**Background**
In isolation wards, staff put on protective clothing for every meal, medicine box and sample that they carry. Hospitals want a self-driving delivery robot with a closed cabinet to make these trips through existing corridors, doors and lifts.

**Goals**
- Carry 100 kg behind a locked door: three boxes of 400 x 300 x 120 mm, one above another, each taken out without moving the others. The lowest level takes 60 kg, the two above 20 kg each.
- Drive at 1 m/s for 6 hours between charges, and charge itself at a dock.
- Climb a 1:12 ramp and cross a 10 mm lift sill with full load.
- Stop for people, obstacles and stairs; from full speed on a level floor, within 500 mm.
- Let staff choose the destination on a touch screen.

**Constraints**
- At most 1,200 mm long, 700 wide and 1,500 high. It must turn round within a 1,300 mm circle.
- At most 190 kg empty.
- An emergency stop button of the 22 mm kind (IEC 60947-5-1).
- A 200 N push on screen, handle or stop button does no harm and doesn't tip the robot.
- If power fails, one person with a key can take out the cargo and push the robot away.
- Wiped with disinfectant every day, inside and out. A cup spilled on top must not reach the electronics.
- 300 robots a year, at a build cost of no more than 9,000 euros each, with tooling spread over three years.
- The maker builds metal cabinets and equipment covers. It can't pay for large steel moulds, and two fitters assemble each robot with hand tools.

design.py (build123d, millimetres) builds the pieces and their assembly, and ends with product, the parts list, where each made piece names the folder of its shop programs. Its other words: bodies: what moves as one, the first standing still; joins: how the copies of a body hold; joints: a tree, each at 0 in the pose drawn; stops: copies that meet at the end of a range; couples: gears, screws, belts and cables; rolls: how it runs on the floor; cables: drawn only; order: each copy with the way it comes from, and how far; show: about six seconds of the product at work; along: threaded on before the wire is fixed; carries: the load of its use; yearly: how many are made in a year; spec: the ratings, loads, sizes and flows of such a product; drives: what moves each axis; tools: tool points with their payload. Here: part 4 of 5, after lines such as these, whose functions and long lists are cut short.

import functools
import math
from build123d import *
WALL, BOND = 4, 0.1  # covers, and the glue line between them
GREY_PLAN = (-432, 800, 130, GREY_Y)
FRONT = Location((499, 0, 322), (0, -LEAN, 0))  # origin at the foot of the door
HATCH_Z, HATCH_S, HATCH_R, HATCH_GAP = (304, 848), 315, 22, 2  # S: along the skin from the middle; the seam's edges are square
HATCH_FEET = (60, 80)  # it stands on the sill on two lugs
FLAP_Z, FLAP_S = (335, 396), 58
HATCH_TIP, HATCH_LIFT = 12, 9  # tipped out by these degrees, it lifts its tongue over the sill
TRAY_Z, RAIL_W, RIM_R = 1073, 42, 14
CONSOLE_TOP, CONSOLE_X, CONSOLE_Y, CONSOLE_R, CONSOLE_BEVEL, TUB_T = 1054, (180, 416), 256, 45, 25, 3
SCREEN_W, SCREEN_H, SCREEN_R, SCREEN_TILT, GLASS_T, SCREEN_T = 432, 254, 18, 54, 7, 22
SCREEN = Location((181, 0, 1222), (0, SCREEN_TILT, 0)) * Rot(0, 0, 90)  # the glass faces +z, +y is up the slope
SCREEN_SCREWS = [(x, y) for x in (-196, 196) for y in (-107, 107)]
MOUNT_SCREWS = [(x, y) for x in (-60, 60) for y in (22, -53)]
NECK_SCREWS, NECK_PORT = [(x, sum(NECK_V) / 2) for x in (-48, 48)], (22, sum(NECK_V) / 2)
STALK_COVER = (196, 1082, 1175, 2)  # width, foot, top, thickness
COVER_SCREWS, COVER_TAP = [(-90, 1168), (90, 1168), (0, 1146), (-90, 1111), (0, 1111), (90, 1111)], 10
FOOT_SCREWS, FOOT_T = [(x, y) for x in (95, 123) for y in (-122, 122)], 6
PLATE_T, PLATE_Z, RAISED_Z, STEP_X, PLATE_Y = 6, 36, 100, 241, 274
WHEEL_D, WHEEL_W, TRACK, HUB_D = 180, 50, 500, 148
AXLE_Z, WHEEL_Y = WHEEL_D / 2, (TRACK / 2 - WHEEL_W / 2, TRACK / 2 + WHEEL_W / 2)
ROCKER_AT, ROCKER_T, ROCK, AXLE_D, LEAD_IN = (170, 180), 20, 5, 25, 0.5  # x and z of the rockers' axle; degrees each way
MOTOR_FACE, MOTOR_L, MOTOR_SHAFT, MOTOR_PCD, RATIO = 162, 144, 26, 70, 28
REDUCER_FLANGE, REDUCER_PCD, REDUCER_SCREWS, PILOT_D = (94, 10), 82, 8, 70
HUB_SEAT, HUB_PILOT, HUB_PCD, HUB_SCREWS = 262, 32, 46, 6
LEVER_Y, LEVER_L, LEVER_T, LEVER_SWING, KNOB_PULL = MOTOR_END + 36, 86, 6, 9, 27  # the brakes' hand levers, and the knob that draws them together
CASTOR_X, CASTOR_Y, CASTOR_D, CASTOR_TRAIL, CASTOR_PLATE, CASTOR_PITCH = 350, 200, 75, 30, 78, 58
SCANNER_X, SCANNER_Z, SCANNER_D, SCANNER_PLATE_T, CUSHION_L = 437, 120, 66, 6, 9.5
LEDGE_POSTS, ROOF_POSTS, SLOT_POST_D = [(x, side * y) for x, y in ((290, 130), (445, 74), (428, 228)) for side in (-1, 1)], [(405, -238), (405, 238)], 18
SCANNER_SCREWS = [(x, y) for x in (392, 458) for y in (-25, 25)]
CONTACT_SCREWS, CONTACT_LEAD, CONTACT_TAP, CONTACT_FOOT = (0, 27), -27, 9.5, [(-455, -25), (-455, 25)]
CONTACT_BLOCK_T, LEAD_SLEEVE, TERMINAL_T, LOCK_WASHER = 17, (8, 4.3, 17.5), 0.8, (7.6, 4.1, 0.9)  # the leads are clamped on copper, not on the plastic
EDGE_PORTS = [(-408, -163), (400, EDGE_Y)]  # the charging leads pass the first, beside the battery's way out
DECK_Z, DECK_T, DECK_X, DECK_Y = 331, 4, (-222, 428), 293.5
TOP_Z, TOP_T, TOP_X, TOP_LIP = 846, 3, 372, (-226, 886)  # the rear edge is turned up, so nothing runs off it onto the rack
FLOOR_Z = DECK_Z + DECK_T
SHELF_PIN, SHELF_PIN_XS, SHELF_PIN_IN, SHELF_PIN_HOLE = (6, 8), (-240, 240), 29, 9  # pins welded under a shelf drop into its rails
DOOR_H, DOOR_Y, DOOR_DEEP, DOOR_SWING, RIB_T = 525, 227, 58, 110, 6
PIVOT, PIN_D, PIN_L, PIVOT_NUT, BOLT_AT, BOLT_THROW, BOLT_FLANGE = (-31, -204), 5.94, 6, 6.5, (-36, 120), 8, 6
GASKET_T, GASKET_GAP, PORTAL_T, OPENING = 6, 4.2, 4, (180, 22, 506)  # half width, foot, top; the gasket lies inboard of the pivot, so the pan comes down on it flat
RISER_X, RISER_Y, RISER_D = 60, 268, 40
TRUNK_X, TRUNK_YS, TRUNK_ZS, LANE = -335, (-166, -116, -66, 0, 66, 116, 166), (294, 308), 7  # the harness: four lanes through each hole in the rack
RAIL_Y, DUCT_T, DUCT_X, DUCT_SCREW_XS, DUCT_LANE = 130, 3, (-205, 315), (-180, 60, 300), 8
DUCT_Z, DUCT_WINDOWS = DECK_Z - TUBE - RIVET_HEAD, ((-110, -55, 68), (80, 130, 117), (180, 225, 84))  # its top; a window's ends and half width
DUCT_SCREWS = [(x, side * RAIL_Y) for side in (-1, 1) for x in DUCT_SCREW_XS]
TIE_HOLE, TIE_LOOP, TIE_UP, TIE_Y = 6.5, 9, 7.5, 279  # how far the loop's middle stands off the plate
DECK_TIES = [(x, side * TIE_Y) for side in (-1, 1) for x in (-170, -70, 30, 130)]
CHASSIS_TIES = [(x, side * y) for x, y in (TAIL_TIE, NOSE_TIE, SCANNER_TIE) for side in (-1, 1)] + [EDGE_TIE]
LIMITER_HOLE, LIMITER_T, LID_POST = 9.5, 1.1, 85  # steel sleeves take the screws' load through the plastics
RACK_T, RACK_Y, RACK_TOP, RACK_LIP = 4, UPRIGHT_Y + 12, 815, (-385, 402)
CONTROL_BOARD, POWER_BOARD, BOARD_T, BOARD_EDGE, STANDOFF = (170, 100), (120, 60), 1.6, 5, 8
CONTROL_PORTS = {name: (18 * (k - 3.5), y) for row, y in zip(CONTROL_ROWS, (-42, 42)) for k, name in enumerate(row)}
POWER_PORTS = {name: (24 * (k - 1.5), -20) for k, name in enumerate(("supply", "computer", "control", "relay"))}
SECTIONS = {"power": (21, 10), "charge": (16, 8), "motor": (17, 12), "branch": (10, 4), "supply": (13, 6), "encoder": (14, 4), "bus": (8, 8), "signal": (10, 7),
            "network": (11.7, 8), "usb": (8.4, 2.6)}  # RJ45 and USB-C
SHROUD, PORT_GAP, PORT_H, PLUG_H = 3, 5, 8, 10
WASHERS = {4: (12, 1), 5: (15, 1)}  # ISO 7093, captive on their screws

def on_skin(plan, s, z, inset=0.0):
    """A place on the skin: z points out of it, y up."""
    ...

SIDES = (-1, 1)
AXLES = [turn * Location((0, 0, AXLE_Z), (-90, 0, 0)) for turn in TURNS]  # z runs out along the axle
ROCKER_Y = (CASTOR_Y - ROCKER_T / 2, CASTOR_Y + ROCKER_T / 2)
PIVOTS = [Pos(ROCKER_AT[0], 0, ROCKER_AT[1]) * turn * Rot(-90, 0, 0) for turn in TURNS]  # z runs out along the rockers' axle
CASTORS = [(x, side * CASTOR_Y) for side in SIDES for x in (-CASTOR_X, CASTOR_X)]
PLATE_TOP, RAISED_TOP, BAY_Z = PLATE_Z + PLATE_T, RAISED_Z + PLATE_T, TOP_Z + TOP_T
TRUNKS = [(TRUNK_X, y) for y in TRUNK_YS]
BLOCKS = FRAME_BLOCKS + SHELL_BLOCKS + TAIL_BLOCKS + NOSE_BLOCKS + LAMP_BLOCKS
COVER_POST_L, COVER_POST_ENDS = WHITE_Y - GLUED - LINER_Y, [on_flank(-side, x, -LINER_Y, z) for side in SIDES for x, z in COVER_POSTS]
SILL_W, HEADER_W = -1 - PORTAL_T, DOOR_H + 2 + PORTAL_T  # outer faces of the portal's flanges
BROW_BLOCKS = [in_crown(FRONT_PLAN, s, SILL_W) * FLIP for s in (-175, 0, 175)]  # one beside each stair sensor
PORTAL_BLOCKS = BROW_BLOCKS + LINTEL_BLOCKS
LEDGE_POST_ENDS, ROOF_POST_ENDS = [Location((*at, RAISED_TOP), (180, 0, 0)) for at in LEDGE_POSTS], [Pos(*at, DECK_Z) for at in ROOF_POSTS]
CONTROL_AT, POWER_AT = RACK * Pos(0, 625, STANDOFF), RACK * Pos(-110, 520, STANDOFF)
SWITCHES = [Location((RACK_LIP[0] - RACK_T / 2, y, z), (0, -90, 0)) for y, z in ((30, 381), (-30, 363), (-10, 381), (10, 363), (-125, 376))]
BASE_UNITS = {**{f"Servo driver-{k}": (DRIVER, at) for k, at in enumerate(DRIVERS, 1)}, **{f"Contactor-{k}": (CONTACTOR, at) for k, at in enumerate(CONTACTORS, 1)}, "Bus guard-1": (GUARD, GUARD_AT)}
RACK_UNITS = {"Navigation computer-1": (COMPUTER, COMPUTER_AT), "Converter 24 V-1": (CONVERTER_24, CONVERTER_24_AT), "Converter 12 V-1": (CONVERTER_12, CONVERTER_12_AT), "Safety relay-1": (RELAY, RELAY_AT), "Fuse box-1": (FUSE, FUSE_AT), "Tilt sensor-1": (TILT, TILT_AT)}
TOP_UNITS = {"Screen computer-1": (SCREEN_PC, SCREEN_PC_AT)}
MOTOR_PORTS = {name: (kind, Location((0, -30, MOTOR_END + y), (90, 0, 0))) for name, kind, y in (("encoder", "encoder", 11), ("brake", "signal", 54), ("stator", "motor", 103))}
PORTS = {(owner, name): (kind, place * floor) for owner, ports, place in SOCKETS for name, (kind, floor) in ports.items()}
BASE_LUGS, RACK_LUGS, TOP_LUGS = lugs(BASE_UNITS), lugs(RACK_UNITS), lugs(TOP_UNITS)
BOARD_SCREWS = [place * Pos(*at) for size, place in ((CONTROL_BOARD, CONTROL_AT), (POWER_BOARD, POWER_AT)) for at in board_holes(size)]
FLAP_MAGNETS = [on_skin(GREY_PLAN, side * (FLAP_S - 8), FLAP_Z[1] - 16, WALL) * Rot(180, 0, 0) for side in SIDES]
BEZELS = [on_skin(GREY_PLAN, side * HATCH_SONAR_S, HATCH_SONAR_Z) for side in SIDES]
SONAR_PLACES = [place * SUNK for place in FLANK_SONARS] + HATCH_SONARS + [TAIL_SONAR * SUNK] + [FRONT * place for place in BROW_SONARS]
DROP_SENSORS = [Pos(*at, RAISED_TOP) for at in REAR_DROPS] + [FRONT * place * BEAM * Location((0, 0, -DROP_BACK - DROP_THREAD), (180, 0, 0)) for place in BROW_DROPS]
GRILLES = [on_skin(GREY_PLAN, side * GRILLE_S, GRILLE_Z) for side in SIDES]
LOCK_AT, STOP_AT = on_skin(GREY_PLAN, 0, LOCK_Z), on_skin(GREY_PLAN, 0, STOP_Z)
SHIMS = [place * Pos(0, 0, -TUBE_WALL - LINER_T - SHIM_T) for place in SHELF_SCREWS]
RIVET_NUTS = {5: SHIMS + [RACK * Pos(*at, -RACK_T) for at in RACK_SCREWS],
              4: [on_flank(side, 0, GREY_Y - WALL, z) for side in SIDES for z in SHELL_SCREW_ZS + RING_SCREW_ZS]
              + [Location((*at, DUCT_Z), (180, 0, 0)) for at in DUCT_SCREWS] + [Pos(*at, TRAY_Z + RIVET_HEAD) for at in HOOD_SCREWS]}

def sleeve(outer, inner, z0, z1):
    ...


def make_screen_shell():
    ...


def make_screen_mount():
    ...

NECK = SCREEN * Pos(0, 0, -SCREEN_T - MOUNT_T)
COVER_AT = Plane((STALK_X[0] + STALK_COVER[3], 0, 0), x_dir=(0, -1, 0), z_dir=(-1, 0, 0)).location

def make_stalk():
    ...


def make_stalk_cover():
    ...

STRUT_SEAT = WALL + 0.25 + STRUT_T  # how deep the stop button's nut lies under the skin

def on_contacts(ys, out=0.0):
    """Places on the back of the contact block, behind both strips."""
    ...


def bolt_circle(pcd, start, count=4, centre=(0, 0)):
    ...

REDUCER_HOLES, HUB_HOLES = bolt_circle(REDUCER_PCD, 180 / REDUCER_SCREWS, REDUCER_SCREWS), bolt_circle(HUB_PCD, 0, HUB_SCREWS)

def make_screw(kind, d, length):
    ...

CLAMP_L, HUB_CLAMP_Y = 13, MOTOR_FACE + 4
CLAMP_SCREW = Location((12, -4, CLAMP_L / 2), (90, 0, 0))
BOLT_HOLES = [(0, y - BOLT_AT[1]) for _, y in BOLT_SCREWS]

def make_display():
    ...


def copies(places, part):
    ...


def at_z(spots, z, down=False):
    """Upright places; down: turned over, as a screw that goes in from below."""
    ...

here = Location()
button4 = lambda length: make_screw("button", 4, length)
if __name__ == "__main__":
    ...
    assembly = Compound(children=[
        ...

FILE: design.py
        here * make_stalk(),  # Stalk-1
        *copies(at_z(FOOT_SCREWS, TRAY_Z), sleeve(9, 6.4, -WALL, 0)),  # Stalk sleeve
        *copies(at_z(FOOT_SCREWS, TRAY_Z + FOOT_T), make_screw("button", 6, 16)),  # Stalk screw
        COVER_AT * make_stalk_cover(),  # Stalk cover-1
        *copies([COVER_AT * Pos(*at, STALK_COVER[3]) for at in COVER_SCREWS], make_screw("button", 3, 8)),  # Cover screw
        NECK * make_screen_mount(),  # Screen mount-1
        *copies([NECK * p for p in at_z(NECK_SCREWS, -1.5 * WALL, True)], make_screw("button", 5, 12)),  # Neck screw
        *copies([NECK * p for p in at_z(MOUNT_SCREWS, 0, True)], button4(16)),  # Mount screw
        SCREEN * make_screen_shell(),  # Screen shell-1
        SCREEN * make_display(),  # Display-1
        *copies([SCREEN * p for p in at_z(SCREEN_SCREWS, -SCREEN_T, True)], make_screw("button", 3, 8)),  # Screen screw
    ])

WHITE, GREY, DARK, POWDER = "#f1f1f3 paint", "#8d9091 paint", "#2c2e35 paint", "#3a3d40 paint"
OPAL = "#8fd0ff plastic"
MOTOR = "brushless servo motor 48 V 400 W, 60 flange, 1.27 N m, 3000 rpm, with spring-applied 24 V brake, hand release lever and 2500-line encoder"
REDUCER = "planetary wheel gearbox, two stages, 28:1, 40 N m, flange output on its own sealed bearings, 3 kN wheel load"
CASTOR = "twin-wheel swivel castor 75, plate 78 x 78, 100 kg"
SCANNER = "safety laser scanner 24 V 5 W, 270 degrees"
STOP = "emergency stop button 22 mm, low 40 mm head, twist release, 2 NC"
LOCK = "cam lock 19 x 12, cranked cam 30"
BOLT = "solenoid deadbolt 24 V, 24 W to draw and 3 W to hold, 20 N, 8 mm throw, locked without power, with reed door switch, bolt monitor contact and release cord"
RELEASE = "twist-lock pull knob with Bowden cable and safety switch, 2 NC positive-opening and 1 NO, 16 mm panel bush, 27 mm stroke"


def made(name, material, finish, **more):
    return {name: {"folder": name.lower().replace(" ", "_"), "material": material, "finish": finish, **more}}


def bought(name, what, material, finish, grams, **more):
    return {name: {"bought": what, "material": material, "finish": finish, "grams": grams, **more}}


def threads(d, spots, z0, z1, male=False, pitch=None):
    pitch = pitch or {3: 0.5, 4: 0.7, 5: 0.8, 6: 1, 8: 1.25}[d]
    return [{"male": male, "d": d, "pitch": pitch, "from": [x, y, z0], "to": [x, y, z1]} for x, y in spots]


def of(name, *numbers):
    return [f"{name}-{k}" for k in numbers]


def upto(name, last, first=1):
    return of(name, *range(first, last + 1))


def share(name, each, k):
    """The copies that belong to the kth module or castor."""
    return upto(name, each * k, each * (k - 1) + 1)


def point(place, *at):
    return list((place * Pos(*at)).position)


def way(place, *to):
    return [round(v, 6) for v in (place * Pos(*to)).position - place.position]


def put(names, source, travel):
    return {"put": [names] if isinstance(names, str) else names, "from": list(source), "travel": travel}


def steer(names, *moves):
    """Several straight moves, from its place outward."""
    return {"put": [names] if isinstance(names, str) else names, "path": [list(move) for move in moves]}


def first(name):
    return {"put": [name] if isinstance(name, str) else name}


def group(name, *steps):
    return {"group": name, "steps": list(steps)}


UP, DOWN, AHEAD, BEHIND = (0, 0, 1), (0, 0, -1), (1, 0, 0), (-1, 0, 0)
DOOR_OUT, DOOR_UP, DOOR_DOWN = (way(FRONT, *v) for v in (AHEAD, UP, DOWN))
SCREEN_OUT, SCREEN_IN = way(SCREEN, *UP), way(SCREEN, *DOWN)
MODULES = ((1, "right", -1), (2, "left", 1))
ENDS, RIBS = [(0, 0)], ["Door stay-1", "Door rib-1"]
CLAMP_THREAD = {"male": False, "d": 4, "pitch": 0.7, **{end: point(Pos(0, 0, HUB_CLAMP_Y) * CLAMP_SCREW, 0, 0, z) for end, z in (("from", -4.6), ("to", -15))}}

pieces = {
    **made("Chassis", "mild steel S235", POWDER),
    **made("Deck post", "steel C45", "zinc steel"),
    **made("Carrier", "aluminium 6061-T6", "aluminium"),
    **made("Bearing housing", "aluminium 6061-T6", "aluminium"),
    **made("Axle post", "aluminium 6061-T6", "aluminium"),
    **made("Axle spacer", "aluminium 6061-T6", "aluminium"),
    **made("Castor seat", "mild steel S235", "zinc steel"),
    **made("Hub", "aluminium 6061-T6", "aluminium"),
    **made("Tread", "rubber", "#b5702f rubber"),
    **made("Battery tray", "mild steel S235", "zinc steel"),
    **made("Battery rest", "mild steel S235", "zinc steel"),
    **made("Battery stop", "mild steel S235", "zinc steel"),
    **made("Ballast", "mild steel S235", "zinc steel"),
    **made("Battery strap", "mild steel S235", "zinc steel"),
    **made("Edge rail", "mild steel S235", "black paint"),
    **made("Edge bracket", "mild steel S235", "black paint"),
    **made("Scanner plate", "aluminium 5052-H32", "aluminium"),
    **made("Contact block", "acetal (POM)", "black plastic"),
    **made("Speaker baffle", "PA12", "black plastic"),
    **made("Charging strip", "brass C360", "nickel"),
    **made("Slot liner", "ABS", "#b9b9bc plastic"),
    **made("Deck", "mild steel S235", POWDER),
    **made("Top plate", "mild steel S235", POWDER),
    **made("Upright", "mild steel S235", POWDER),
    **made("Side post", "mild steel S235", POWDER),
    **made("Frame rail", "mild steel S235", POWDER),
    **{k: v for name in ("Liner floor", "Liner roof", "Liner side", "Shelf rail", "Shelf", "Box stop", "Portal", "Door pan", "Door stile") for k, v in made(name, "stainless steel 304", "stainless steel").items()},
    **made("Door gasket", "foam", "grey rubber"),  # soft polyurethane, squeezed 30% by about 70 N
    **made("Door rib", "aluminium 5052-H32", "aluminium"),
    **made("Door stay", "aluminium 5052-H32", "aluminium"),
    **{k: v for name in ("Door skin", "Brow", "Lintel", "Front bumper", "Right frame", "Left frame", "Screen shell", "Stalk cover") for k, v in made(name, "ABS", WHITE).items()},
    **{k: v for name in ("Grey shell", "Hatch sill", "Hatch", "Flap", "Rear bumper", "Pull back") for k, v in made(name, "ABS", GREY).items()},
    **{k: v for name in ("Hatch lap", "Flap frame", "Bumper lap", "Air baffle", "Sensor holder", "Fixing block", "Cover post", "Ledge post", "Roof post", "Cable tray") for k, v in made(name, "ABS", "dark grey plastic").items()},
    **made("Rack", "aluminium 5052-H32", "aluminium"),
    **made("Control board", "FR4", "green plastic"),
    **made("Power board", "FR4", "green plastic"),
    **made("Lamp board", "FR4", "white plastic"),
    **made("Tall pillar", "aluminium 6061-T6", "aluminium"),
    **made("Short pillar", "aluminium 6061-T6", "aluminium"),
    **made("Bridge", "mild steel S235", "zinc steel"),
    **made("Handle core", "mild steel S235", "zinc steel"),
    **made("Stop bracket", "mild steel S235", "zinc steel"),
    **made("Vent hood", "aluminium 5052-H32", WHITE),
    **{k: v for name in ("Rear lens", "Front lens", "Light ring") for k, v in made(name, "acrylic", OPAL).items()},
    **made("Disc", "acrylic", "#2b3040 plastic"),
    **made("Disc keeper", "galvanised steel DX51D", "zinc steel"),
    **made("Top rim", "HDPE", "#f1f1f3 plastic"),
    **made("Console", "ABS", DARK),
    **made("Console lid", "acrylic", "#2c2e35 plastic"),
    **made("Stalk", "aluminium A356", WHITE),
    **made("Screen mount", "aluminium 5052-H32", WHITE),
    **bought("Castor plate", CASTOR, "steel", "zinc steel", 380),
    **bought("Castor fork", CASTOR, "steel", "black paint", 330),
    **bought("Castor wheels", CASTOR, "polyurethane on nylon", "black plastic", 240),
    **bought("Rocker axle", "hardened chromed shaft 25 f7 x 497, ends chamfered", "steel", "chrome", 1910),
    **bought("Guide bush", "flanged plain bush ISO 3547 25 x 28 x 21.5, PTFE-lined", "steel", "bronze", 24),
    **bought("Bump stop", "rubber buffer 25 x 20, 70 Shore A, with an M6 x 6 stud", "rubber", "black rubber", 16, threads=threads(6, ENDS, 0, -PLATE_T, True)),
    **bought("Reducer case", REDUCER, "steel", "steel", 1500, threads=threads(5, REDUCER_HOLES, ROCKER_Y[0], ROCKER_Y[0] - REDUCER_FLANGE[1]) + threads(5, bolt_circle(MOTOR_PCD, 45), MOTOR_FACE, MOTOR_FACE + 12)),
    **bought("Reducer output", REDUCER, "steel", "steel", 650, threads=threads(6, HUB_HOLES, HUB_SEAT, HUB_SEAT - 10)),
    **bought("Reducer input", REDUCER, "steel", "steel", 110, threads=[CLAMP_THREAD]),
    **bought("Motor stator", MOTOR, "aluminium", "black paint", 900),
    **bought("Motor rotor", MOTOR, "steel", "steel", 380),
    **bought("Motor brake", MOTOR, "steel", "black paint", 420),
    **bought("Brake lever", MOTOR, "steel", "zinc steel", 45),
    **bought("Motor encoder", MOTOR, "pa6", "black plastic", 80),
    **bought("Battery", "lithium NMC battery pack 48 V 40 Ah with protection board, thermistor, 40 A output fuse and 25 A charge fuse", "steel", "blue paint", 20000),
    **bought("Strap pad", "self-adhesive foam pad 40 x 30 x 5", "foam", "black rubber", 1),
    **bought("Hood seal", "self-adhesive EPDM foam tape 8 x 1.5 x 492", "foam", "black rubber", 1),
    **bought("Air filter", "open-cell filter foam 20 ppi, 492 x 44 x 18, washable, on hook tape", "foam", "black rubber", 12),
    **bought("Servo driver", "servo driver 48 V 15 A, 30 A peak, CAN, with safe torque off, quick-stop input and encoder output", "aluminium", "black paint", 550),
    **bought("Contactor", "two-pole DC contactor 48 V 50 A, 24 V coil, with mirror contact", "pa6", "black plastic", 190),
    **bought("Bus guard", "inrush limiter 48 V 40 A with brake chopper and resistor, 1 kJ a stop", "aluminium", "black paint", 280),
    **bought("Cover socket", "self-adhesive junction block with three keyed sockets", "pa6", "grey plastic", 10),
    **bought("Fuse box", "fuse holder with 30 A drive fuse and 10 A branch fuse", "pa6", "black plastic", 70),
    **bought("Scanner body", SCANNER, "aluminium", "white paint", 420, threads=threads(4, SCANNER_SCREWS, SCANNER_Z, SCANNER_Z + 10)),
    **bought("Scanner window", SCANNER, "pc", "#7a1f55 plastic", 130),
    **bought("Levelling cushion", "rubber bush 14 x 5.5 x 9.5", "rubber", "black rubber", 2),
    **bought("Drop sensor", "time-of-flight distance sensor M12, 24 V, 1 m, with tested window output", "brass", "nickel", 30, threads=threads(12, ENDS, 0, -22, True, 1)),
    **{k: v for name, thick in (("Cable tie", PLATE_T), ("Deck tie", DECK_T))
       for k, v in bought(name, f"cable tie 4.8 wide with a push mount for a {TIE_HOLE} hole in {thick} mm plate", "pa6", "black plastic", 1.2).items()},
    **bought("Lead sleeve", "copper spacer 4.3 x 8 x 17.5, tinned", "copper", "tin", 5.6),
    **bought("Ring terminal", "ring terminal DIN 46234 4-6, tinned", "copper", "tin", 1.6),
    **bought("Lock washer", "conical spring washer for M4, 7.6 across", "spring steel", "zinc steel", 0.2),
    **bought("Liner shim", "slotted shim 20 x 20 for M5, 4 thick, or as the gap needs", "stainless steel", "stainless steel", 10),
    **bought("Shelf pin", "tip-ignition weld pin 6 x 8, tapered end", "stainless steel", "stainless steel", 2),
    **bought("Striker bush", "plain bush 14 x 16 x 6, acetal", "acetal", "grey plastic", 0.4),
    **{k: v for name, hole, thick in (("Grommet", RISER_D, DECK_T), ("Top grommet", RISER_D, TOP_T))
       for k, v in bought(name, f"rubber grommet for a {hole} hole in {thick} mm plate", "rubber", "black rubber", 6, flexible=True).items()},
    **bought("Cable bush", "push-in cable bush for a 20 hole", "pa6", "black plastic", 1),
    **bought("Neck bush", "push-in cable bush for a 20 hole, 12 long", "pa6", "black plastic", 1.6),
    **bought("Rim sleeve", "flanged compression limiter 6.4 x 9 x 27, flange 18", "steel", "zinc steel", 8.4),
    **bought("Grip sleeve", "compression limiter 6.4 x 9 x 27", "steel", "zinc steel", 6.7),
    **bought("Grip bolt", "flat-head connector bolt M6 x 40, head 17, white", "steel", WHITE, 11, threads=threads(6, ENDS, -15, -40, True)),
    **bought("Stalk sleeve", "compression limiter 6.4 x 9 x 4", "steel", "zinc steel", 1),
    **bought("Console sleeve", "flanged compression limiter 6.4 x 9 x 7, flange 18", "steel", "blackened steel", 3.5),
    **bought("Console standoff", "hexagon standoff M6 x 85, male and female", "steel", "zinc steel", 42, threads=threads(6, ENDS, LID_POST, LID_POST - 14) + threads(6, ENDS, 0, -14, True)),
    **{k: v for name, d, high, steel, grams in (("Computer nut", 4, 3.5, "steel", 1.2), ("Bridge nut", 6, 5, "steel", 2.6), ("Lip nut", 6, 5, "steel", 2.6), ("Pivot nut", 8, PIVOT_NUT, "stainless steel", 5.4))
       for k, v in bought(name, f"hexagon weld nut DIN 929 M{d}, unplated", steel, steel, grams, threads=threads(d, ENDS, 0, high)).items()},
    **{k: v for d in (4, 5) for k, v in bought(f"Rivet nut M{d}", f"steel rivet nut M{d} with a flat head, for walls of 2 to 4 mm, as set", "steel", "zinc steel", 0.37 * d, threads=threads(d, ENDS, -d, -2 * d - 0.5)).items()},
    **{k: v for name, what, finish, grams in (
        ("Plug", "coded signal plug, up to 10 poles, 2 A", "green", 2), ("Power plug", "keyed power plug, 2 poles, 60 A, for 6 mm2", "red", 9), ("Charge plug", "keyed power plug, 2 poles, 30 A, for 4 mm2", "yellow", 6),
        ("Motor plug", "keyed motor plug, 4 poles, 30 A", "orange", 8), ("Branch plug", "keyed power plug, 2 poles, 15 A", "yellow", 2), ("Supply plug", "keyed supply plug, 2 poles, 10 A", "orange", 3),
        ("Encoder plug", "keyed encoder plug, 14 poles", "grey", 2), ("Bus plug", "keyed CAN plug, 4 poles", "blue", 2), ("Network plug", "RJ45 plug", "blue", 3), ("USB plug", "USB-C plug", "black", 2))
       for k, v in bought(name, what, "pa6", f"{finish} plastic", grams).items()},
    **bought("Pivot bush", "flanged plain bush 6 x 8 x 6, flange 12, plastic", "acetal", "grey plastic", 0.3),
    **bought("Pivot screw", "hexagon pivot screw M8 with a 6 x 6 pin", "stainless steel", "stainless steel", 9, threads=threads(8, ENDS, 0, -PIVOT_NUT - PORTAL_T, True)),
    **bought("Bolt case", BOLT, "steel", "zinc steel", 130, threads=threads(4, BOLT_HOLES, 0, -BOLT_FLANGE)),
    **bought("Bolt", BOLT, "steel", "chrome", 18),
    "Block insert": {"bought": "INSERT M4x8"},
    **bought("Navigation computer", "fanless industrial computer 24 V 45 W", "aluminium", "black paint", 1700),
    **bought("Screen computer", "embedded computer 12 V 12 W with Wi-Fi, 4G, aerials and audio amplifier", "aluminium", "black paint", 650),
    **bought("Converter 24 V", "DC-DC converter 48 V to 24 V 200 W", "aluminium", "aluminium", 480),
    **bought("Converter 12 V", "DC-DC converter 48 V to 12 V 100 W", "aluminium", "aluminium", 420),
    **bought("Safety relay", "programmable safety controller 24 V, PL d, with speed monitor and timed two-channel outputs", "pa6", "yellow plastic", 380),
    **bought("Tilt sensor", "two-channel tilt sensor 24 V, PL d, steadied by gyro against braking", "aluminium", "black paint", 80),
    **bought("Board standoff", "hexagon standoff M3 x 8, male and female", "brass", "brass", 2, threads=threads(3, ENDS, STANDOFF, 1) + threads(3, ENDS, 0, -4, True)),
    **bought("Fan", "axial fan 80 x 80 x 25, 24 V 2.4 W, 64 m3/h", "pbt", "black plastic", 75),
    **bought("Fan guard", "stamped finger guard 80 x 80", "steel", "black paint", 30),
    **{k: v for name, what in (("Main switch", "latching push switch 16 mm, 48 V 2 A"), ("Reset button", "push button 16 mm, 24 V 2 A"), ("Charge socket", "socket GX16 for a hand charger, 2 poles, 48 V 7 A, with 7.5 A fuse"))
       for k, v in bought(name, what, "stainless steel", "stainless steel", 16, threads=threads(16, ENDS, 0, -15, True, 1)).items()},
    **bought("Switch nut", "panel nut M16 x 1", "brass", "nickel", 2.4, threads=threads(16, ENDS, 0, 3, False, 1)),
    **bought("Brake release", RELEASE, "steel", "zinc steel", 36, threads=threads(16, ENDS, 0, -15, True, 1)),
    **bought("Brake knob", RELEASE, "steel", "red plastic", 16),
    **bought("Release knob", "pull knob with 16 mm panel bush, for a release cord", "steel", "red plastic", 24, threads=threads(16, ENDS, 0, -15, True, 1)),
    **bought("Rear edge", "safety contact edge 26 high, self-adhesive, 24 V", "rubber", "black rubber", 170),
    **bought("Front edge", "safety contact edge 42 high, self-adhesive, 24 V", "rubber", "black rubber", 330),
    **bought("Rear edge cap", "end cap of a contact edge 26 high", "rubber", "black rubber", 0.8),
    **bought("Front edge cap", "end cap of a contact edge 42 high", "rubber", "black rubber", 2),
    **bought("Docking beacon", "infrared docking transceiver 5 V", "pc", "black plastic", 8),
    **bought("Lock barrel", LOCK, "zinc", "chrome", 16, threads=threads(19, ENDS, 0, -12, True, 1)),
    **bought("Lock plug", LOCK, "zinc", "chrome", 13),
    **bought("Lock cam", LOCK, "steel", "zinc steel", 9),
    **bought("Lock nut", LOCK, "steel", "zinc steel", 3, threads=threads(19, ENDS, 0, 3, False, 1)),
    **bought("Stop button body", STOP, "pa6", "black plastic", 14, threads=threads(22, ENDS, -0.5, -13, True, 1.5)),
    **bought("Stop button head", STOP, "pa6", "red plastic", 14),
    **bought("Stop button contacts", STOP, "pa6", "grey plastic", 28),
    **bought("Stop button nut", STOP, "pa6", "grey plastic", 4, threads=threads(22, ENDS, -STRUT_SEAT, -STRUT_SEAT - 6, False, 1.5)),
    **bought("Speaker", "loudspeaker 66 mm, 4 ohm, 5 W", "steel", "black paint", 110),
    **bought("Sonar", "ultrasonic sensor 16 mm, 5 V, RS485", "aluminium", "#c4c6c8 paint", 9),
    **bought("Sonar bezel", "dished bezel 34 for a 16 mm ultrasonic sensor", "abs", GREY, 3),
    **bought("Frame standoff", "hexagon standoff M4 x 15, male and female", "brass", "nickel", 5, threads=threads(4, ENDS, 15, 1) + threads(4, ENDS, 0, -8, True)),
    **bought("Ring lamp", "blue LED ring strip 24 V 8 W, self-adhesive", "silicone", "white plastic", 50),
    **bought("Depth camera", "stereo depth camera, USB 5 V 2 W", "aluminium", "black paint", 75),
    **bought("Card reader", "RFID card reader, USB 5 V", "abs", "black plastic", 40),
    **bought("Display", "open-frame touch display 17.3 inch, 15 W, power, picture and touch by one USB-C lead", "glass", "#15171b plastic", 1900, threads=threads(3, SCREEN_SCREWS, TUB_T - SCREEN_T, -10) + threads(4, MOUNT_SCREWS, TUB_T - SCREEN_T, -10)),
    **{k: v for name, d, length, grams in (("Block screw", 4, 12, 2.4), ("Slot screw", 4, 12, 2.4), ("Tray screw", 4, 12, 2.4), ("Hood screw", 4, 12, 2.4), ("Liner screw", 4, 8, 2.1), ("Strip screw", 4, 25, 3.5), ("Shelf screw", 5, 20, 4.9))
       for k, v in bought(name, f"button head screw M{d} x {length} with a captive large washer", "steel", "zinc steel", grams, threads=threads(d, ENDS, 0, WASHERS[d][1] - length, True)).items()},
    # Every screw of the drive, the frame, the pivots and the scanner goes in with medium thread-locker
    **{name: {"bought": size} for size, names in {
        "ISO7380 M8x20": ("Castor bolt", "Post screw"), "ISO7040 M8": ("Castor nut",), "ISO7040 M6": ("Rim nut",), "ISO7089 M3": ("Flap keeper",), "MAGNET 8x3": ("Flap magnet", "Door magnet"), "MAGNET 15x2": ("Disc magnet",), "ISO4762 M4x12": ("Clamp screw",),
        "ISO4762 M5x30": ("Reducer screw",), "ISO4762 M5x20": ("Levelling screw",), "ISO4762 M5x16": ("Motor screw",), "ISO4762 M6x20": ("Housing screw",), "ISO4762 M6x10": ("Strap screw",), "ISO4762 M6x55": ("Ballast screw",), "ISO4762 M4x25": ("Terminal screw",),
        "ISO10642 M6x20": ("Seat screw",), "ISO10642 M4x10": ("Bolt screw",), "ISO10642 M4x12": ("Brow screw",),
        "ISO7380 M4x6": ("Unit screw", "Pan screw"), "ISO7380 M4x10": ("Computer screw",), "ISO7380 M4x12": ("Scanner screw", "Frame screw"), "ISO7380 M4x16": ("Mount screw", "Shell screw"),
        "ISO7380 M4x20": ("Contact block screw", "Portal screw"), "ISO7380 M4x30": ("Fan screw",),
        "ISO7380 M5x6": ("Earth screw",), "ISO7380 M5x12": ("Neck screw",), "ISO7380 M5x16": ("Rack screw",), "ISO7380 M3x6": ("Board screw",), "ISO7380 M3x8": ("Screen screw", "Cover screw"),
        "ISO7380 M6x10": ("Bracket screw",), "ISO7380 M6x12": ("Stop bracket screw",), "ISO7380 M6x16": ("Hub screw", "Pillar screw", "Stalk screw", "Bridge screw", "Lid screw"), "ISO7380 M6x20": ("Axle post screw",), "ISO7380 M6x40": ("Rim screw",),
    }.items() for name in names},
}

bodies = {"frame": ["Chassis-1"]}
joints, joins, couples, drives, stops, order = [], [], [], [], [], []
PLUG_NAMES = {kind: {"signal": "Plug", "usb": "USB plug"}.get(kind, f"{kind.title()} plug") for kind in SECTIONS}
PLUGS = {f"{name}-{k}": owner for kind, name in PLUG_NAMES.items() for k, owner in enumerate((owner for (owner, _), port in PORTS.items() if port[0] == kind), 1)}


def plugs(*owners):
    return [name for name, owner in PLUGS.items() if owner in owners]


# Drive modules: servo, gearbox and wheel at one end of a rocker, the front castor at the other; the floor sets its angle
for k, hand, side in MODULES:
    one, some = (lambda name: f"{name}-{k}"), (lambda name, each: share(name, each, k))
    outward, inward, axle = (0, side, 0), (0, -side, 0), [0, side * TRACK / 2, AXLE_Z]
    bodies[f"{hand} carrier"] = [*map(one, ("Carrier", "Reducer case", "Motor stator", "Motor brake", "Motor encoder", "Bearing housing", "Castor seat")), f"Castor plate-{2 * k}",
                                 *some("Guide bush", 2), *some("Reducer screw", REDUCER_SCREWS), *some("Motor screw", 4), *some("Housing screw", 4), *some("Seat screw", 3),
                                 *share("Castor bolt", 4, 2 * k), *share("Castor nut", 4, 2 * k), *plugs(*(one(f"Motor {name}") for name in MOTOR_PORTS))]
    bodies[f"{hand} wheel"] = [*map(one, ("Reducer output", "Hub", "Tread")), *some("Hub screw", HUB_SCREWS)]
    bodies[f"{hand} rotor"] = [*map(one, ("Motor rotor", "Reducer input", "Clamp screw"))]
    bodies[f"{hand} brake lever"] = [one("Brake lever")]
    joints += [{"name": f"{hand} suspension", "type": "hinge", "on": "frame", "moves": f"{hand} carrier", "at": point(PIVOTS[k - 1], 0, 0, CASTOR_Y), "axis": [0, 1, 0], "range": [-ROCK, ROCK], "holds_by": "load"},
               {"name": f"{hand} wheel", "type": "hinge", "on": f"{hand} carrier", "moves": f"{hand} wheel", "at": axle, "axis": [0, 1, 0]},
               {"name": f"{hand} rotor", "type": "hinge", "on": f"{hand} carrier", "moves": f"{hand} rotor", "at": [0, side * 100, AXLE_Z], "axis": [0, 1, 0]},
               {"name": f"{hand} brake lever", "type": "hinge", "on": f"{hand} carrier", "moves": f"{hand} brake lever", "at": [0, side * LEVER_Y, AXLE_Z], "axis": [side, 0, 0], "range": [0, LEVER_SWING]}]
    couples += [{"follows": f"{hand} rotor", "drive": f"{hand} wheel", "ratio": RATIO, "between": [one("Reducer input"), one("Reducer output")], "unit": True}]
    drives += [{"joint": f"{hand} wheel", "by": [one("Motor stator"), one("Motor rotor")], "rated": 30, "peak": 60, "speed": 3000 * 6 / RATIO, "brake": True}]
    stops += [{"joint": f"{hand} suspension", "at": end * ROCK, "between": [one("Carrier"), buffer]} for end, buffer in zip(SIDES, some("Bump stop", 2))]
    joins += [[name, one("Bearing housing"), "press"] for name in some("Guide bush", 2)] + [[one("Tread"), one("Hub"), "overmould"], [one("Reducer input"), one("Motor rotor"), "clamp"]]
    order += [group(f"{hand} pivot", first(one("Bearing housing")), *(put(bush, source, 30) for bush, source in zip(some("Guide bush", 2), (inward, outward)))),
              group(f"{hand} gearbox", first([one("Reducer case"), one("Reducer output"), one("Reducer input")])),
              group(f"{hand} motor", first([*map(one, ("Motor stator", "Motor rotor", "Motor brake", "Brake lever", "Motor encoder"))])),
              group(f"{hand} tyre", first(one("Hub")), {"put": [one("Tread")], "in_place": "poured"}),
              group(f"{hand} module", first(one("Carrier")), put(f"@{hand} pivot", inward, 60), put(some("Housing screw", 4), inward, 30), put(one("Castor seat"), DOWN, 20), put(some("Seat screw", 3), DOWN, 25),
                    put(f"@{hand} gearbox", inward, 90), put(some("Reducer screw", REDUCER_SCREWS), outward, 65), put(f"@{hand} tyre", outward, 60), put(some("Hub screw", HUB_SCREWS), outward, 25),
                    put(f"@{hand} motor", inward, 40), *(steer(share("Motor screw", 2, 2 * k - n), (0, -side * 30, 0), (0, 0, z)) for n, z in ((1, -100), (0, 200))), put(one("Clamp screw"), UP, 40))]

for k, (x, y) in enumerate(CASTORS, 1):
    bodies[f"fork {k}"], bodies[f"castor {k}"] = of("Castor fork", k), of("Castor wheels", k)
    joints += [{"name": f"swivel {k}", "type": "hinge", "on": "frame" if x < 0 else f"{MODULES[y > 0][1]} carrier", "moves": f"fork {k}", "at": [x, y, RAISED_Z - 20], "axis": UP},
               {"name": f"castor {k}", "type": "hinge", "on": f"fork {k}", "moves": f"castor {k}", "at": [x - CASTOR_TRAIL, y, CASTOR_D / 2], "axis": [0, 1, 0]}]
    order += [group(f"castor {k}", first([f"Castor {part}-{k}" for part in ("plate", "fork", "wheels")]))]

# The door's hinge leans with the front: it falls shut below 90 degrees and stays open on its stop beyond
bodies |= {"door": ["Door skin-1", "Door pan-1", *RIBS, *upto("Door stile", 2), "Striker bush-1", "Door magnet-1", *upto("Pan screw", 6), *upto("Pivot bush", 2)], "bolt": ["Bolt-1"], "stop button": ["Stop button head-1"], "brake knob": ["Brake knob-1"],
           "lock": ["Lock plug-1", "Lock cam-1"], "flap": ["Flap-1", *upto("Flap keeper", 2)]}
joints += [{"name": "bolt", "type": "slide", "on": "frame", "moves": "bolt", "at": point(FRONT, *BOLT_AT, SILL_W), "axis": DOOR_DOWN, "range": [0, BOLT_THROW]},
           {"name": "door", "type": "hinge", "on": "frame", "moves": "door", "at": point(FRONT, *PIVOT, DOOR_H / 2), "axis": DOOR_DOWN, "range": [0, DOOR_SWING], "after": {"bolt": BOLT_THROW}, "holds_by": "hand"},
           {"name": "hatch lock", "type": "hinge", "on": "frame", "moves": "lock", "at": point(LOCK_AT, 0, 0, 0), "axis": AHEAD, "range": [0, 90], "holds_by": ["Lock barrel-1", "Lock plug-1"]},
           {"name": "flap", "type": "slide", "on": "frame", "moves": "flap", "at": [GREY_PLAN[0], 0, sum(FLAP_Z) / 2], "axis": BEHIND, "range": [0, 60], "loose": True, "holds_by": ["Flap magnet-1", "Flap keeper-1"]},  # a push at its foot tips it out first
           {"name": "brake release", "type": "slide", "on": "frame", "moves": "brake knob", "at": point(SWITCHES[2], 0, 0, 0), "axis": BEHIND, "range": [0, KNOB_PULL], "holds_by": ["Brake release-1", "Brake knob-1"]},
           {"name": "stop button", "type": "slide", "on": "frame", "moves": "stop button", "at": point(STOP_AT, 0, 0, 0), "axis": AHEAD, "range": [0, 5], "holds_by": ["Stop button body-1", "Stop button head-1"]}]
drives += [{"joint": "bolt", "by": ["Bolt case-1", "Bolt-1"], "rated": 20, "peak": 25, "speed": 100}]
couples += [{"follows": f"{hand} brake lever", "drive": "brake release", "ratio": LEVER_SWING / KNOB_PULL, "cable": True} for _, hand, _ in MODULES]
stops += [{"joint": "door", "at": DOOR_SWING, "between": ["Door stay-1", "Pivot screw-3"]}]

# Fixing blocks in the order of BLOCKS, then those on the portal
BLOCK_OWNERS = ["Right frame-1", "Left frame-1"] + 4 * ["Grey shell-1"] + 4 * ["Rear bumper-1"] + 2 * ["Front bumper-1"] + upto("Lamp board", 4) + len(BROW_BLOCKS) * ["Brow-1"] + 2 * ["Lintel-1"]
BLOCK_PLACES = [place for place, _ in BLOCKS] + [FRONT * place for place in PORTAL_BLOCKS]
INSERTED, SLOT_POSTS = len(BLOCKS + BROW_BLOCKS), upto("Ledge post", len(LEDGE_POSTS)) + upto("Roof post", len(ROOF_POSTS))
RIVETED = {owner: upto("Rivet nut M4", last, start) for owner, start, last in (("Side post-1", 1, 5), ("Side post-2", 6, 10), ("Frame rail-1", 11, 13), ("Frame rail-2", 14, 16), ("Top rim-1", 17, 18))}
SONAR_OWNERS = 4 * ["Right frame-1"] + 4 * ["Left frame-1"] + upto("Sonar bezel", 2) + ["Hatch sill-1"] + 2 * ["Brow-1"]
joins += [[f"Fixing block-{k}", owner, "glue"] for k, owner in enumerate(BLOCK_OWNERS, 1)]
joins += [[f"Block insert-{k}", owner, "press"] for k, owner in enumerate(upto("Fixing block", INSERTED) + upto("Cover post", 4) + SLOT_POSTS, 1)]  # melted in
joins += [[f"Sonar-{k}", owner, "glue"] for k, owner in enumerate(SONAR_OWNERS, 1)]
joins += [[name, plate, "weld"] for name in upto("Upright", 4) + upto("Side post", 2) for plate in ("Deck-1", "Top plate-1")]  # MIG fillets
joins += [[name, "Deck-1", "weld"] for name in upto("Frame rail", 2)] + [[name, "Top plate-1", "weld"] for name in upto("Frame rail", 4, 3)]  # stitched
joins += [[f"Rivet nut M5-{k}", f"Upright-{1 + 2 * (p.position.X > 0) + (p.position.Y > 0)}", "crimp"] for k, p in enumerate(RIVET_NUTS[5], 1)]
joins += [[name, owner, "crimp"] for owner, names in RIVETED.items() for name in names]
joins += [[name, "Chassis-1", "snap"] for name in upto("Cable tie", len(CHASSIS_TIES))] + [[name, "Deck-1", "snap"] for name in upto("Deck tie", len(DECK_TIES))]
joins += [[side, name, "weld"] for side in upto("Liner side", 2) for name in ("Liner floor-1", "Liner roof-1", "Portal-1")] + [[a, b, "weld"] for a, b in (("Liner roof-1", "Liner floor-1"), ("Liner roof-1", "Portal-1"), ("Liner floor-1", "Portal-1"))]  # TIG, polished
joins += [[name, "Portal-1", "weld"] for name in upto("Pivot nut", 3)] + [[name, "Top plate-1", "weld"] for name in upto("Bridge nut", 4) + upto("Computer nut", 2) + upto("Lip nut", 2)] + [["Battery rest-1", "Battery tray-1", "weld"]]  # projection and spot welds
joins += [[name, "Edge rail-1", "weld"] for name in upto("Edge bracket", 2)]  # MIG fillets
joins += [[f"Shelf-{k}", rail, "rests"] for k in (1, 2) for rail in share("Shelf rail", 2, k)] + [[pin, f"Shelf-{k}", "weld"] for k in (1, 2) for pin in share("Shelf pin", 4, k)]  # stud-welded
joins += [["Box stop-1", "Liner floor-1", "weld"]] + [[f"Box stop-{k + 1}", f"Shelf-{k}", "weld"] for k in (1, 2)]  # TIG all round

joins += [[f"Pivot bush-{k}", rib, "press"] for k, rib in enumerate(RIBS, 1)] + [["Striker bush-1", "Door stay-1", "press"]] + [[name, f"Disc keeper-{k}", "magnet"] for k in (1, 2) for name in share("Disc magnet", 6, k)]
joins += [[name, owner, "press"] for name, owner in zip(upto("Cable bush", 4) + ["Neck bush-1"], 2 * ["Chassis-1"] + ["Bridge-1"] + 2 * ["Stalk-1"])]  # ribs on them grip the hole
joins += [[name, owner, "press"] for name, owner in PLUGS.items()]  # they latch
joins += [[name, owner, "glue"] for owner, names in {
    "Battery strap-1": upto("Strap pad", 2), "Portal-1": ["Door gasket-1"], "Door skin-1": RIBS + upto("Door stile", 2), "Door pan-1": upto("Door stile", 2), "Brow-1": upto("Sensor holder", 2),
    "Rear bumper-1": ["Rear lens-1", "Rear edge-1", "Docking beacon-1"], "Rear edge-1": upto("Rear edge cap", 2), "Edge rail-1": ["Front edge-1"], "Front edge-1": upto("Front edge cap", 2),
    "Grey shell-1": ["Hatch sill-1", "Bumper lap-1", *upto("Hatch lap", 4), *upto("Speaker baffle", 2)], "Hatch sill-1": ["Bumper lap-1", *upto("Hatch lap", 2)], "Speaker baffle-1": ["Speaker-1"], "Speaker baffle-2": ["Speaker-2"],
    "Hatch-1": ["Flap frame-1", "Pull back-1", *upto("Sonar bezel", 2)], "Flap frame-1": upto("Flap magnet", 2), "Flap-1": upto("Flap keeper", 2), "Console-1": ["Depth camera-1"], "Console lid-1": ["Card reader-1"],
    "Rack-1": ["Air baffle-1"], "Slot liner-1": SLOT_POSTS, "Vent hood-1": ["Hood seal-1", "Air filter-1"], "Door stay-1": ["Door magnet-1"], "Deck-1": upto("Cover socket", 2), "Chassis-1": ["Cover socket-3"],
    **{f"{hand.title()} frame-1": [f"{name}-{k}" for name in ("Front lens", "Ring lamp", "Light ring")] + share("Disc magnet", 6, k) + share("Cover post", 2, k) for k, hand, _ in MODULES},
    "Disc-1": ["Disc keeper-1"], "Disc-2": ["Disc keeper-2"]}.items() for name in names]  # sensors, speakers and the camera in silicone or tape, which a blade parts


def fitted(owner):
    """Steps that put a cover's blocks, inserts and sensors on it."""
    steps = []
    for k, place in enumerate(BLOCK_PLACES, 1):
        if BLOCK_OWNERS[k - 1] == owner:
            steps += [put(f"Fixing block-{k}", way(place, *DOWN), 30)] + [put(f"Block insert-{k}", way(place, 0, -1, 0), 12)] * (k <= INSERTED)
    return steps + [put(f"Sonar-{k}", way(place, *UP), 20) for k, place in enumerate(SONAR_PLACES, 1) if SONAR_OWNERS[k - 1] == owner]


def block_screws(*owners):
    return [put(f"Block screw-{k}", way(place, 0, -1, 0), 600 if DECK_Z <= place.position.Z <= FLOOR_Z else 16) for k, (place, _) in enumerate(BLOCKS, 1) if BLOCK_OWNERS[k - 1] in owners]


def castor_steps(*numbers):
    nuts = [steer(of("Castor nut", *(4 * (k - 1) + n for k in numbers for n in pair)), (0, 0, -11), (0, side * 40, 0), (0, 0, -100)) for pair, side in (((1, 2), 1), ((3, 4), -1))]
    return [*(put(f"@castor {k}", DOWN, 60) for k in numbers), put([name for k in numbers for name in share("Castor bolt", 4, k)], UP, 30), *nuts]


def door_open(step):
    """The door is swung open for this step."""
    return {**step, "aside": {name: [800, 0, 0] for name in bodies["door"]}}


order += [
    group("scanner", first(["Scanner body-1", "Scanner window-1"]), put("Scanner plate-1", DOWN, 20), put(upto("Scanner screw", 4), DOWN, 20), put(plugs("Scanner body-1"), BEHIND, 20)),
    group("drive axle", first("Rocker axle-1"), put("Axle spacer-1", (0, 1, 0), 420), *(step for k, hand, side in MODULES for step in (put(f"@{hand} module", (0, side, 0), 260), put(f"Axle post-{k}", (0, side, 0), 20)))),
    group("contacts", first("Contact block-1"), put(upto("Charging strip", 2), BEHIND, 20), put(upto("Strip screw", 4), AHEAD, 60),
          *(put(upto(name, 2), AHEAD, 60) for name in ("Lead sleeve", "Ring terminal", "Lock washer", "Terminal screw"))),
    *(group(f"shelf {k}", first(f"Shelf-{k}"), put(share("Shelf pin", 4, k), DOWN, 15), put(f"Box stop-{k + 1}", UP, 30)) for k in (1, 2)),
    *(group(name, first(name), *fitted(name)) for name in upto("Lamp board", 4)),
    group("top plate", first("Top plate-1"), put(upto("Bridge nut", 4) + upto("Computer nut", 2), DOWN, 15), put(upto("Lip nut", 2), AHEAD, 15)),
    *(group(name, first(name), put(f"Block insert-{k}", way(end, *UP), 12)) for k, (name, end) in enumerate(zip(SLOT_POSTS, LEDGE_POST_ENDS + ROOF_POST_ENDS), INSERTED + len(COVER_POST_ENDS) + 1)),
    group("slot liner", first("Slot liner-1"), *(put(f"@{name}", DOWN, 20) for name in upto("Ledge post", len(LEDGE_POSTS)))),
    group("battery tray", first("Battery tray-1"), put("Battery rest-1", DOWN, 20)),
    group("battery strap", first("Battery strap-1"), put(upto("Strap pad", 2), DOWN, 20)),
    group("frame", first("Deck-1"), put(upto("Frame rail", 2), DOWN, 30), put(upto("Upright", 4) + upto("Side post", 2), UP, 30), put("@top plate", UP, 100), *(steer(f"Frame rail-{k + 2}", (0, 0, -10), (0, side * 9, 0), (-700, 0, 0)) for k, _, side in MODULES),
          *(put(f"Rivet nut M{d}-{k}", way(p, *UP), 15) for d, places in RIVET_NUTS.items() for k, p in enumerate(places, 1) if p.position.Z < TRAY_Z), put(upto("Grommet", 2) + upto("Top grommet", 2), UP, 15),
          put(upto("Deck tie", len(DECK_TIES)), DOWN, 20), put("Cable tray-1", DOWN, 30), put(upto("Tray screw", len(DUCT_SCREWS)), DOWN, 20)),
    group("door", first("Door pan-1"), put("Door stay-1", DOOR_DOWN, 20), put("Door rib-1", DOOR_UP, 20), put(upto("Pan screw", 3), DOOR_UP, 12), put(upto("Pan screw", 6, 4), DOOR_DOWN, 12),
          put(["Pivot bush-1", "Striker bush-1", "Door magnet-1"], DOOR_DOWN, 12), put("Pivot bush-2", DOOR_UP, 12), put(upto("Door stile", 2), DOOR_OUT, 60), put("Door skin-1", DOOR_OUT, 60)),
    group("brow", first("Brow-1"), *fitted("Brow-1"), *(put(name, way(DROP_SENSORS[k + 1], *UP), 40) for k in (1, 2) for name in (f"Sensor holder-{k}", f"Drop sensor-{k + 2}"))),
    group("lintel", first("Lintel-1"), *fitted("Lintel-1")),
    group("bolt", first(["Bolt case-1", "Bolt-1"])),
    group("portal", first("Portal-1"), put(of("Pivot nut", 1, 3), DOOR_DOWN, 15), put("Pivot nut-2", DOOR_UP, 15)),
    group("cabinet", first("Liner floor-1"), put("Box stop-1", UP, 30), put("Liner side-1", (0, -1, 0), 20), put("Liner side-2", (0, 1, 0), 20), put("Liner roof-1", UP, 20), put("@portal", DOOR_OUT, 30),
          put("Door gasket-1", DOOR_OUT, 80), {**put("@door", DOOR_OUT, 150), "turn": {"at": point(FRONT, *PIVOT, 0), "axis": DOOR_DOWN, "angle": DOOR_SWING}},
          put("Pivot screw-2", DOOR_UP, 20), put(of("Pivot screw", 1, 3), DOOR_DOWN, 25), put("@bolt", DOOR_DOWN, 30), put("@brow", DOOR_DOWN, 90),
          door_open(put(upto("Bolt screw", 2) + upto("Brow screw", len(BROW_BLOCKS)), DOOR_UP, 15)), put("@lintel", DOOR_OUT, 60), put(upto("Portal screw", 2), DOOR_UP, 25)),
    group("brake release", first(["Brake release-1", "Brake knob-1"])),
    group("rack", first("Rack-1"), put("Fan-1", UP, 30), put("Fan guard-1", UP, 30), put(upto("Fan screw", 2), UP, 35), put(upto("Grommet", 3 + len(TRUNKS), 3), UP, 15), put("Air baffle-1", DOWN, 15),
          put(["Main switch-1", "Reset button-1", "Charge socket-1", "Release knob-1"], BEHIND, 35), put("@brake release", BEHIND, 35),
          *(steer(of("Switch nut", *numbers), (30, 0, 0), (0, 0, 500)) for numbers in ((2, 4), (1, 3, 5))),
          put([*RACK_UNITS, *upto("Board standoff", len(BOARD_SCREWS))], BEHIND, 30), put(upto("Unit screw", len(BASE_LUGS + RACK_LUGS), len(BASE_LUGS) + 1), BEHIND, 12),
          put(["Control board-1", "Power board-1"], BEHIND, 20), put(upto("Board screw", len(BOARD_SCREWS)), BEHIND, 12), put(plugs(*RACK_UNITS), BEHIND, 20)),
    group("rear bumper", first("Rear bumper-1"), put("Rear lens-1", AHEAD, 250), *fitted("Rear bumper-1"), put("Rear edge-1", BEHIND, 40), put(upto("Rear edge cap", 2), DOWN, 40), put("Docking beacon-1", BEHIND, 30)),
    group("front edge", first("Edge rail-1"), put(upto("Edge bracket", 2), BEHIND, 30), put("Front edge-1", AHEAD, 120), put(upto("Front edge cap", 2), DOWN, 50)),
    group("lock", first(["Lock barrel-1", "Lock plug-1"])),
    group("stop button", first(["Stop button body-1", "Stop button head-1"])),
    group("flap", first("Flap-1"), put(upto("Flap keeper", 2), AHEAD, 10)),
    group("grey shell", first("Grey shell-1"), put("Hatch sill-1", DOWN, 60), put([*upto("Hatch lap", 4), "Bumper lap-1"], AHEAD, 60), *fitted("Grey shell-1"), *fitted("Hatch sill-1"),
          *(put(f"{name}-{k}", way(place, *DOWN), 700) for k, place in enumerate(GRILLES, 1) for name in ("Speaker baffle", "Speaker"))),
    group("hatch", first("Hatch-1"), *(step for k, place in enumerate(BEZELS, 1) for step in (put(f"Sonar bezel-{k}", way(place, *UP), 15), *fitted(f"Sonar bezel-{k}"))),
          put("@lock", BEHIND, 30), put("Lock nut-1", AHEAD, 20), put(["Flap frame-1", "Pull back-1"], AHEAD, 20),
          *(put(f"Flap magnet-{k}", way(place, *UP), 10) for k, place in enumerate(FLAP_MAGNETS, 1)), put("@flap", BEHIND, 20)),
    group("front bumper", first("Front bumper-1"), *fitted("Front bumper-1")),
    *(group(f"{hand} frame", first(f"{hand.title()} frame-1"), *fitted(f"{hand.title()} frame-1"), put([f"Front lens-{k}", f"Ring lamp-{k}", *share("Cover post", 2, k)], (0, -side, 0), 100),
            put(of("Block insert", *(INSERTED + 2 * k - n for n in (1, 0))), (0, -side, 0), 12), put([f"Light ring-{k}", *share("Disc magnet", 6, k)], (0, side, 0), 15)) for k, hand, side in MODULES),
    *(group(f"{hand} disc", first(f"Disc-{k}"), put(f"Disc keeper-{k}", (0, -side, 0), 15)) for k, hand, side in MODULES),
    group("rim", first("Top rim-1"), put(RIVETED["Top rim-1"], UP, 15), steer("Handle core-1", (0, 0, -5), (50, 0, 0), (0, 0, -200)), put(upto("Grip sleeve", 4), UP, 35), put(upto("Grip bolt", 4), UP, 55),
          steer(upto("Rim nut", 4), (0, 0, -14), (70, 0, 0), (0, 0, -200))),
    group("vent hood", first("Vent hood-1"), put("Hood seal-1", DOWN, 10), put("Air filter-1", BEHIND, 30)),
    group("console lid", first("Console lid-1"), put("Card reader-1", DOWN, 20)),
    group("screen", first("Display-1"), put("Screen shell-1", SCREEN_IN, 30), put(upto("Screen screw", 4), SCREEN_IN, 15), put("Screen mount-1", SCREEN_IN, 15), put(upto("Mount screw", 4), SCREEN_IN, 20),
          put(plugs("Display-1"), SCREEN_IN, 25)),
    first("Chassis-1"),
    *castor_steps(1, 3), put("Ballast-1", DOWN, 60), put(upto("Ballast screw", 4), DOWN, 70), put(upto("Deck post", 4) + upto("Bump stop", 4), UP, 30), put(upto("Post screw", 4), DOWN, 25),
    put([*BASE_UNITS, "Cover socket-3"], UP, 30), put(upto("Unit screw", len(BASE_LUGS)), UP, 12), put(upto("Cable bush", 2), UP, 20), put(plugs(*BASE_UNITS, "Cover socket-3"), UP, 20),
    put("@drive axle", UP, 340), put(upto("Axle post screw", 4), DOWN, 25), *castor_steps(2, 4), put(plugs(*(f"Motor {name}-{k}" for name in MOTOR_PORTS for k in (1, 2))), UP, 20),
    put("@battery tray", UP, 300), put(upto("Strap screw", 6, 5) + ["Earth screw-1"], UP, 300), put("@contacts", BEHIND, 60), put(upto("Contact block screw", 2), DOWN, 25),
    put(upto("Levelling cushion", 3), UP, 20), put("@scanner", UP, 40), put(upto("Levelling screw", 3), DOWN, 25), put(upto("Drop sensor", 2), UP, 30),
    *(put(f"@{name}", UP, 40) for name in upto("Lamp board", 4)), *block_screws(*upto("Lamp board", 4)),
    put(upto("Cable tie", len(CHASSIS_TIES)), UP, 20), put("@slot liner", UP, 180), put(upto("Slot screw", len(LEDGE_POSTS)), DOWN, 16),
    put("@frame", UP, 100), *(steer(share("Post screw", 2, k + 2) + share("Axle post screw", 2, k + 2), (0, 0, 25), (0, side * 120, 0)) for k, _, side in MODULES),
    put(upto("Cover socket", 2), UP, 20), put(plugs(*upto("Cover socket", 2)), UP, 20),
    put(upto("Tall pillar", 4) + upto("Short pillar", 2), UP, 30), *(steer(of("Pillar screw", *numbers), (0, 0, -50), (0, side * 200, 0)) for numbers, side in (((1, 3, 5), -1), ((2, 4, 6), 1))),
    group("bridge", first("Bridge-1"), put("Cable bush-3", DOWN, 15)), put("@bridge", UP, 30), put(upto("Bridge screw", 4), UP, 15),
    put("Screen computer-1", UP, 40), put(upto("Computer screw", 2), UP, 12), put(plugs(*TOP_UNITS), UP, 20),
    put("@cabinet", AHEAD, 750), *(put(f"@Roof post-{k}", (0.6, side * 0.8, 0), 120) for k, _, side in MODULES), put(upto("Slot screw", len(SLOT_POSTS), len(LEDGE_POSTS) + 1), UP, 16),
    *(steer(f"Liner shim-{k}", (-math.copysign(40, place.position.X), 0, 0), way(place, 0, 0, -150)) for k, place in enumerate(SHIMS, 1)),
    *(door_open(steer(name, (0, -side * 30, 0), (750, 0, 0))) for name, side in zip(upto("Shelf rail", 4), SIDES * 2)),
    *(door_open(steer(of("Shelf screw", *numbers), (0, -side * 45, 0), (800, 0, 0))) for numbers, side in (((1, 5), -1), ((2, 6), -1), ((3, 7), 1), ((4, 8), 1))),
    *(door_open(steer(f"@shelf {k}", (0, 0, SHELF_PIN[1]), (750, 0, 0))) for k in (1, 2)),
    steer("Battery-1", (0, 0, 6), (-500, 0, 0)), steer("@battery strap", (0, 0, 30), (-300, 0, 0)), steer("Battery stop-1", (0, 0, 10), (-200, 0, 0)),
    put(of("Strap screw", 1, 2, 3, 4, 7, 8), UP, 15), put(plugs("Battery-1"), BEHIND, 20),
    put("@rack", BEHIND, 100), put(upto("Rack screw", 4), BEHIND, 25), put("Stop bracket-1", BEHIND, 30), put(upto("Stop bracket screw", 2), BEHIND, 20),
    put("@grey shell", BEHIND, 620), put("@rear bumper", BEHIND, 260), put(upto("Shell screw", 3), (0, -1, 0), 25), put(upto("Shell screw", 6, 4), (0, 1, 0), 25),
    put("@front bumper", AHEAD, 80), *block_screws("Rear bumper-1", "Grey shell-1", "Front bumper-1"),
    put("@stop button", BEHIND, 60), *(steer(f"Stop button {name}-1", (60, 0, 0), (0, 0, 200)) for name in ("nut", "contacts")),
    {**steer("@hatch", (0, 0, HATCH_LIFT), (-150, 0, 0)), "turn": {"at": point(on_skin(GREY_PLAN, HATCH_FEET[0], HATCH_Z[0]), 0, 0, 0), "axis": [0, -1, 0], "angle": HATCH_TIP}},
    steer("Lock cam-1", (90, 0, 0), (0, 0, 250)),
    *(step for k, hand, side in MODULES for step in (put(share("Frame standoff", 2, k), (0, side, 0), 15), put(f"@{hand} frame", (0, side, 0), 120), *block_screws(f"{hand.title()} frame-1"), put(share("Frame screw", 2, k), (0, side, 0), 30),
                                                     put(f"@{hand} disc", (0, side, 0), 15))),
    *(door_open(steer(share("Liner screw", 2, k), (0, -side * 60, 0), (600, 0, 0))) for k, _, side in MODULES),
    put("@front edge", DOWN, 70), put(upto("Bracket screw", 4), DOWN, 15),
    put("@rim", UP, 220), put(upto("Rim sleeve", 4) + upto("Stalk sleeve", 4), UP, 35), put(upto("Rim screw", 4), UP, 55), put("@vent hood", UP, 110), put(upto("Hood screw", 2), UP, 20),
    put("Console-1", UP, 140), put(upto("Console sleeve", 2), UP, 15), put(upto("Console standoff", 2), UP, 25), put("Depth camera-1", BEHIND, 30), put("@console lid", UP, 50),
    put(upto("Console sleeve", 4, 3), UP, 15), put(upto("Lid screw", 2), UP, 25),
    put("Stalk-1", UP, 40), steer("Cable bush-4", (0, 0, 17), (-80, 0, 0)), put(upto("Stalk screw", 4), UP, 20), put("@screen", SCREEN_OUT, 40), put(upto("Neck screw", 2) + ["Neck bush-1"], SCREEN_IN, 125), put("Stalk cover-1", BEHIND, 20), put(upto("Cover screw", 6), BEHIND, 15),
]

RED, ORANGE, BLACK, BLUE, YELLOW, SIGNAL = (f"{colour} rubber" for colour in ("red", "orange", "black", "blue", "yellow", "grey"))
BEND, POWER_D, CHARGE_D, FLEX = 3.15, 8.5, 7, 12  # bend radius in diameters; twin 6 and twin 4 mm2; the straight end of a lead that flexes
to = dict


def cable(d, finish, start, *stations):
    """From a terminal through stations, with rounded corners. A station is a length out of the terminal, the coordinates that change, or a terminal to end on."""
    points = [start.position]
    for station in stations:
        if isinstance(station, Location):
            out = Vector(way(station, *UP))
            corner = station.position + out * (points[-1] - station.position).dot(out)
            points = points[:len(points) - ((corner - points[-1]).length < 6 * d and len(points) > 2)] + [corner, station.position]
        else:
            points.append(Vector([station.get(axis, p) for axis, p in zip("xyz", points[-1])]) if isinstance(station, dict) else (start * Pos(0, 0, station)).position)
    ways = [(b - a).normalized() for a, b in zip(points, points[1:])]
    through = [(points[0], ways[0])]
    for corner, a, b in zip(points[1:], ways, ways[1:]):
        early = BEND * d * math.tan(math.radians(a.get_angle(b)) / 2)
        through += [(corner - a * early, a), (corner + b * early, b)] * (early > 0.5)
    return {"d": d, "finish": finish, "through": [["frame", list(p), list(w)] for p, w in [*through, (points[-1], ways[-1])]]}


def bight(lead, body, start, *stations):
    """The lead's open end hangs in a free loop to a second run, which moves with a body."""
    moving = cable(lead["d"], lead["finish"], start, *stations)["through"]
    return {**lead, "through": lead["through"] + [[body, p, [-v for v in w]] for _, p, w in moving[::-1]]}


def plug(owner, name, x=0):
    return PORTS[owner, name][1] * Pos(x, 0, PORT_H + PLUG_H)


def back(place, deep, x=0, y=0):
    """A terminal on the back of a part."""
    return place * Location((x, y, -deep), (180, 0, 0))


def trunk(d, finish, start, y, level, *stations):
    """Down through the rack's floor, then along one lane of the base. The higher a socket, the farther out its lead hangs."""
    x, z = TRUNK_X + (LANE if level else -LANE), start.position.Z
    if z < RACK_LIP[1]:
        return cable(d, finish, start, to(x=x, y=y), to(z=TRUNK_ZS[level]), *stations)
    return cable(d, finish, start, to(x=REAR_RUN + 10 - (z - 490) / 3), to(x=x, y=y, z=RACK_LIP[1]), to(z=TRUNK_ZS[level]), *stations)


def lane(d, number):
    """Where a lead enters the cable tray; lanes count from the middle."""
    return to(x=DUCT_X[0] - 25, y=number * DUCT_LANE, z=DUCT_Z + d / 2 + 0.5)


def ducted(d, finish, start, y, level, number, *stations):
    return trunk(d, finish, start, y, level, lane(d, number), *stations)


def dropped(x, terminal):
    """Through a window of the tray, past the rockers' axle and onto a plug."""
    return to(x=x), to(z=SLANT_ZS[0]), {**xyz(terminal, 0, 0, 0), "z": SLANT_ZS[1]}, terminal


def tied(at, side, way, beside=0):
    """Straight through a tie on the chassis, forward or back."""
    return [to(x=at[0] + way * x, y=side * (at[1] + beside), z=RAISED_TOP + TIE_UP) for x in (-22, 22)]


def control(name):
    return CONTROL_AT * Pos(*CONTROL_PORTS[name], BOARD_T)


def power(name):
    return POWER_AT * Pos(*POWER_PORTS[name], BOARD_T)


def sonar(k, x=0, y=0):
    return back(SONAR_PLACES[k - 1], 14, x, y)


def xyz(place, *at):
    return dict(zip("xyz", point(place, *at)))


INNER, MIDDLE, OUTER = ([y + s * LANE for s in SIDES] for y in TRUNK_YS[-3:])
BRAKE_DROP, FRONT_DROP, REAR_RUN, PACK_RUN = -85, 210, -310, -376  # where cables go down to the brakes and ahead of the drivers, up behind the rack, and round the battery's plugs
SLANT_ZS = (205, 128)  # between these heights a lead slants from under its window to over its plug
PAIR, TRAY_END = 2.1, DUCT_X[1] + 12  # two leads share a tie; past the tray they bend down
relay, computer, screen_pc, battery, fuse, guard, bumper = (functools.partial(plug, name) for name in (
    "Safety relay-1", "Navigation computer-1", "Screen computer-1", "Battery-1", "Fuse box-1", "Bus guard-1", "Cover socket-3"))
terminals = [place * Location((0, -17, 2.75), (90, 0, 0)) for place in on_contacts([CONTACT_LEAD], LEAD_SLEEVE[2] - CONTACT_BLOCK_T)]
lever_eyes = [axle * Pos(0, -LEVER_L, LEVER_Y + LEVER_T / 2) for axle in AXLES]
sheath = bight(ducted(4, BLACK, back(SWITCHES[2], 25), -LANE, 1, -1, to(x=BRAKE_DROP - 10), to(z=275), to(x=-75)), "left brake lever", lever_eyes[1], 14, to(x=-30), to(z=200))
(RISE_X, RISE_Y), GAP_S = EDGE_PORTS[0], 175  # the rear edge's lead rises between chassis and bumper here
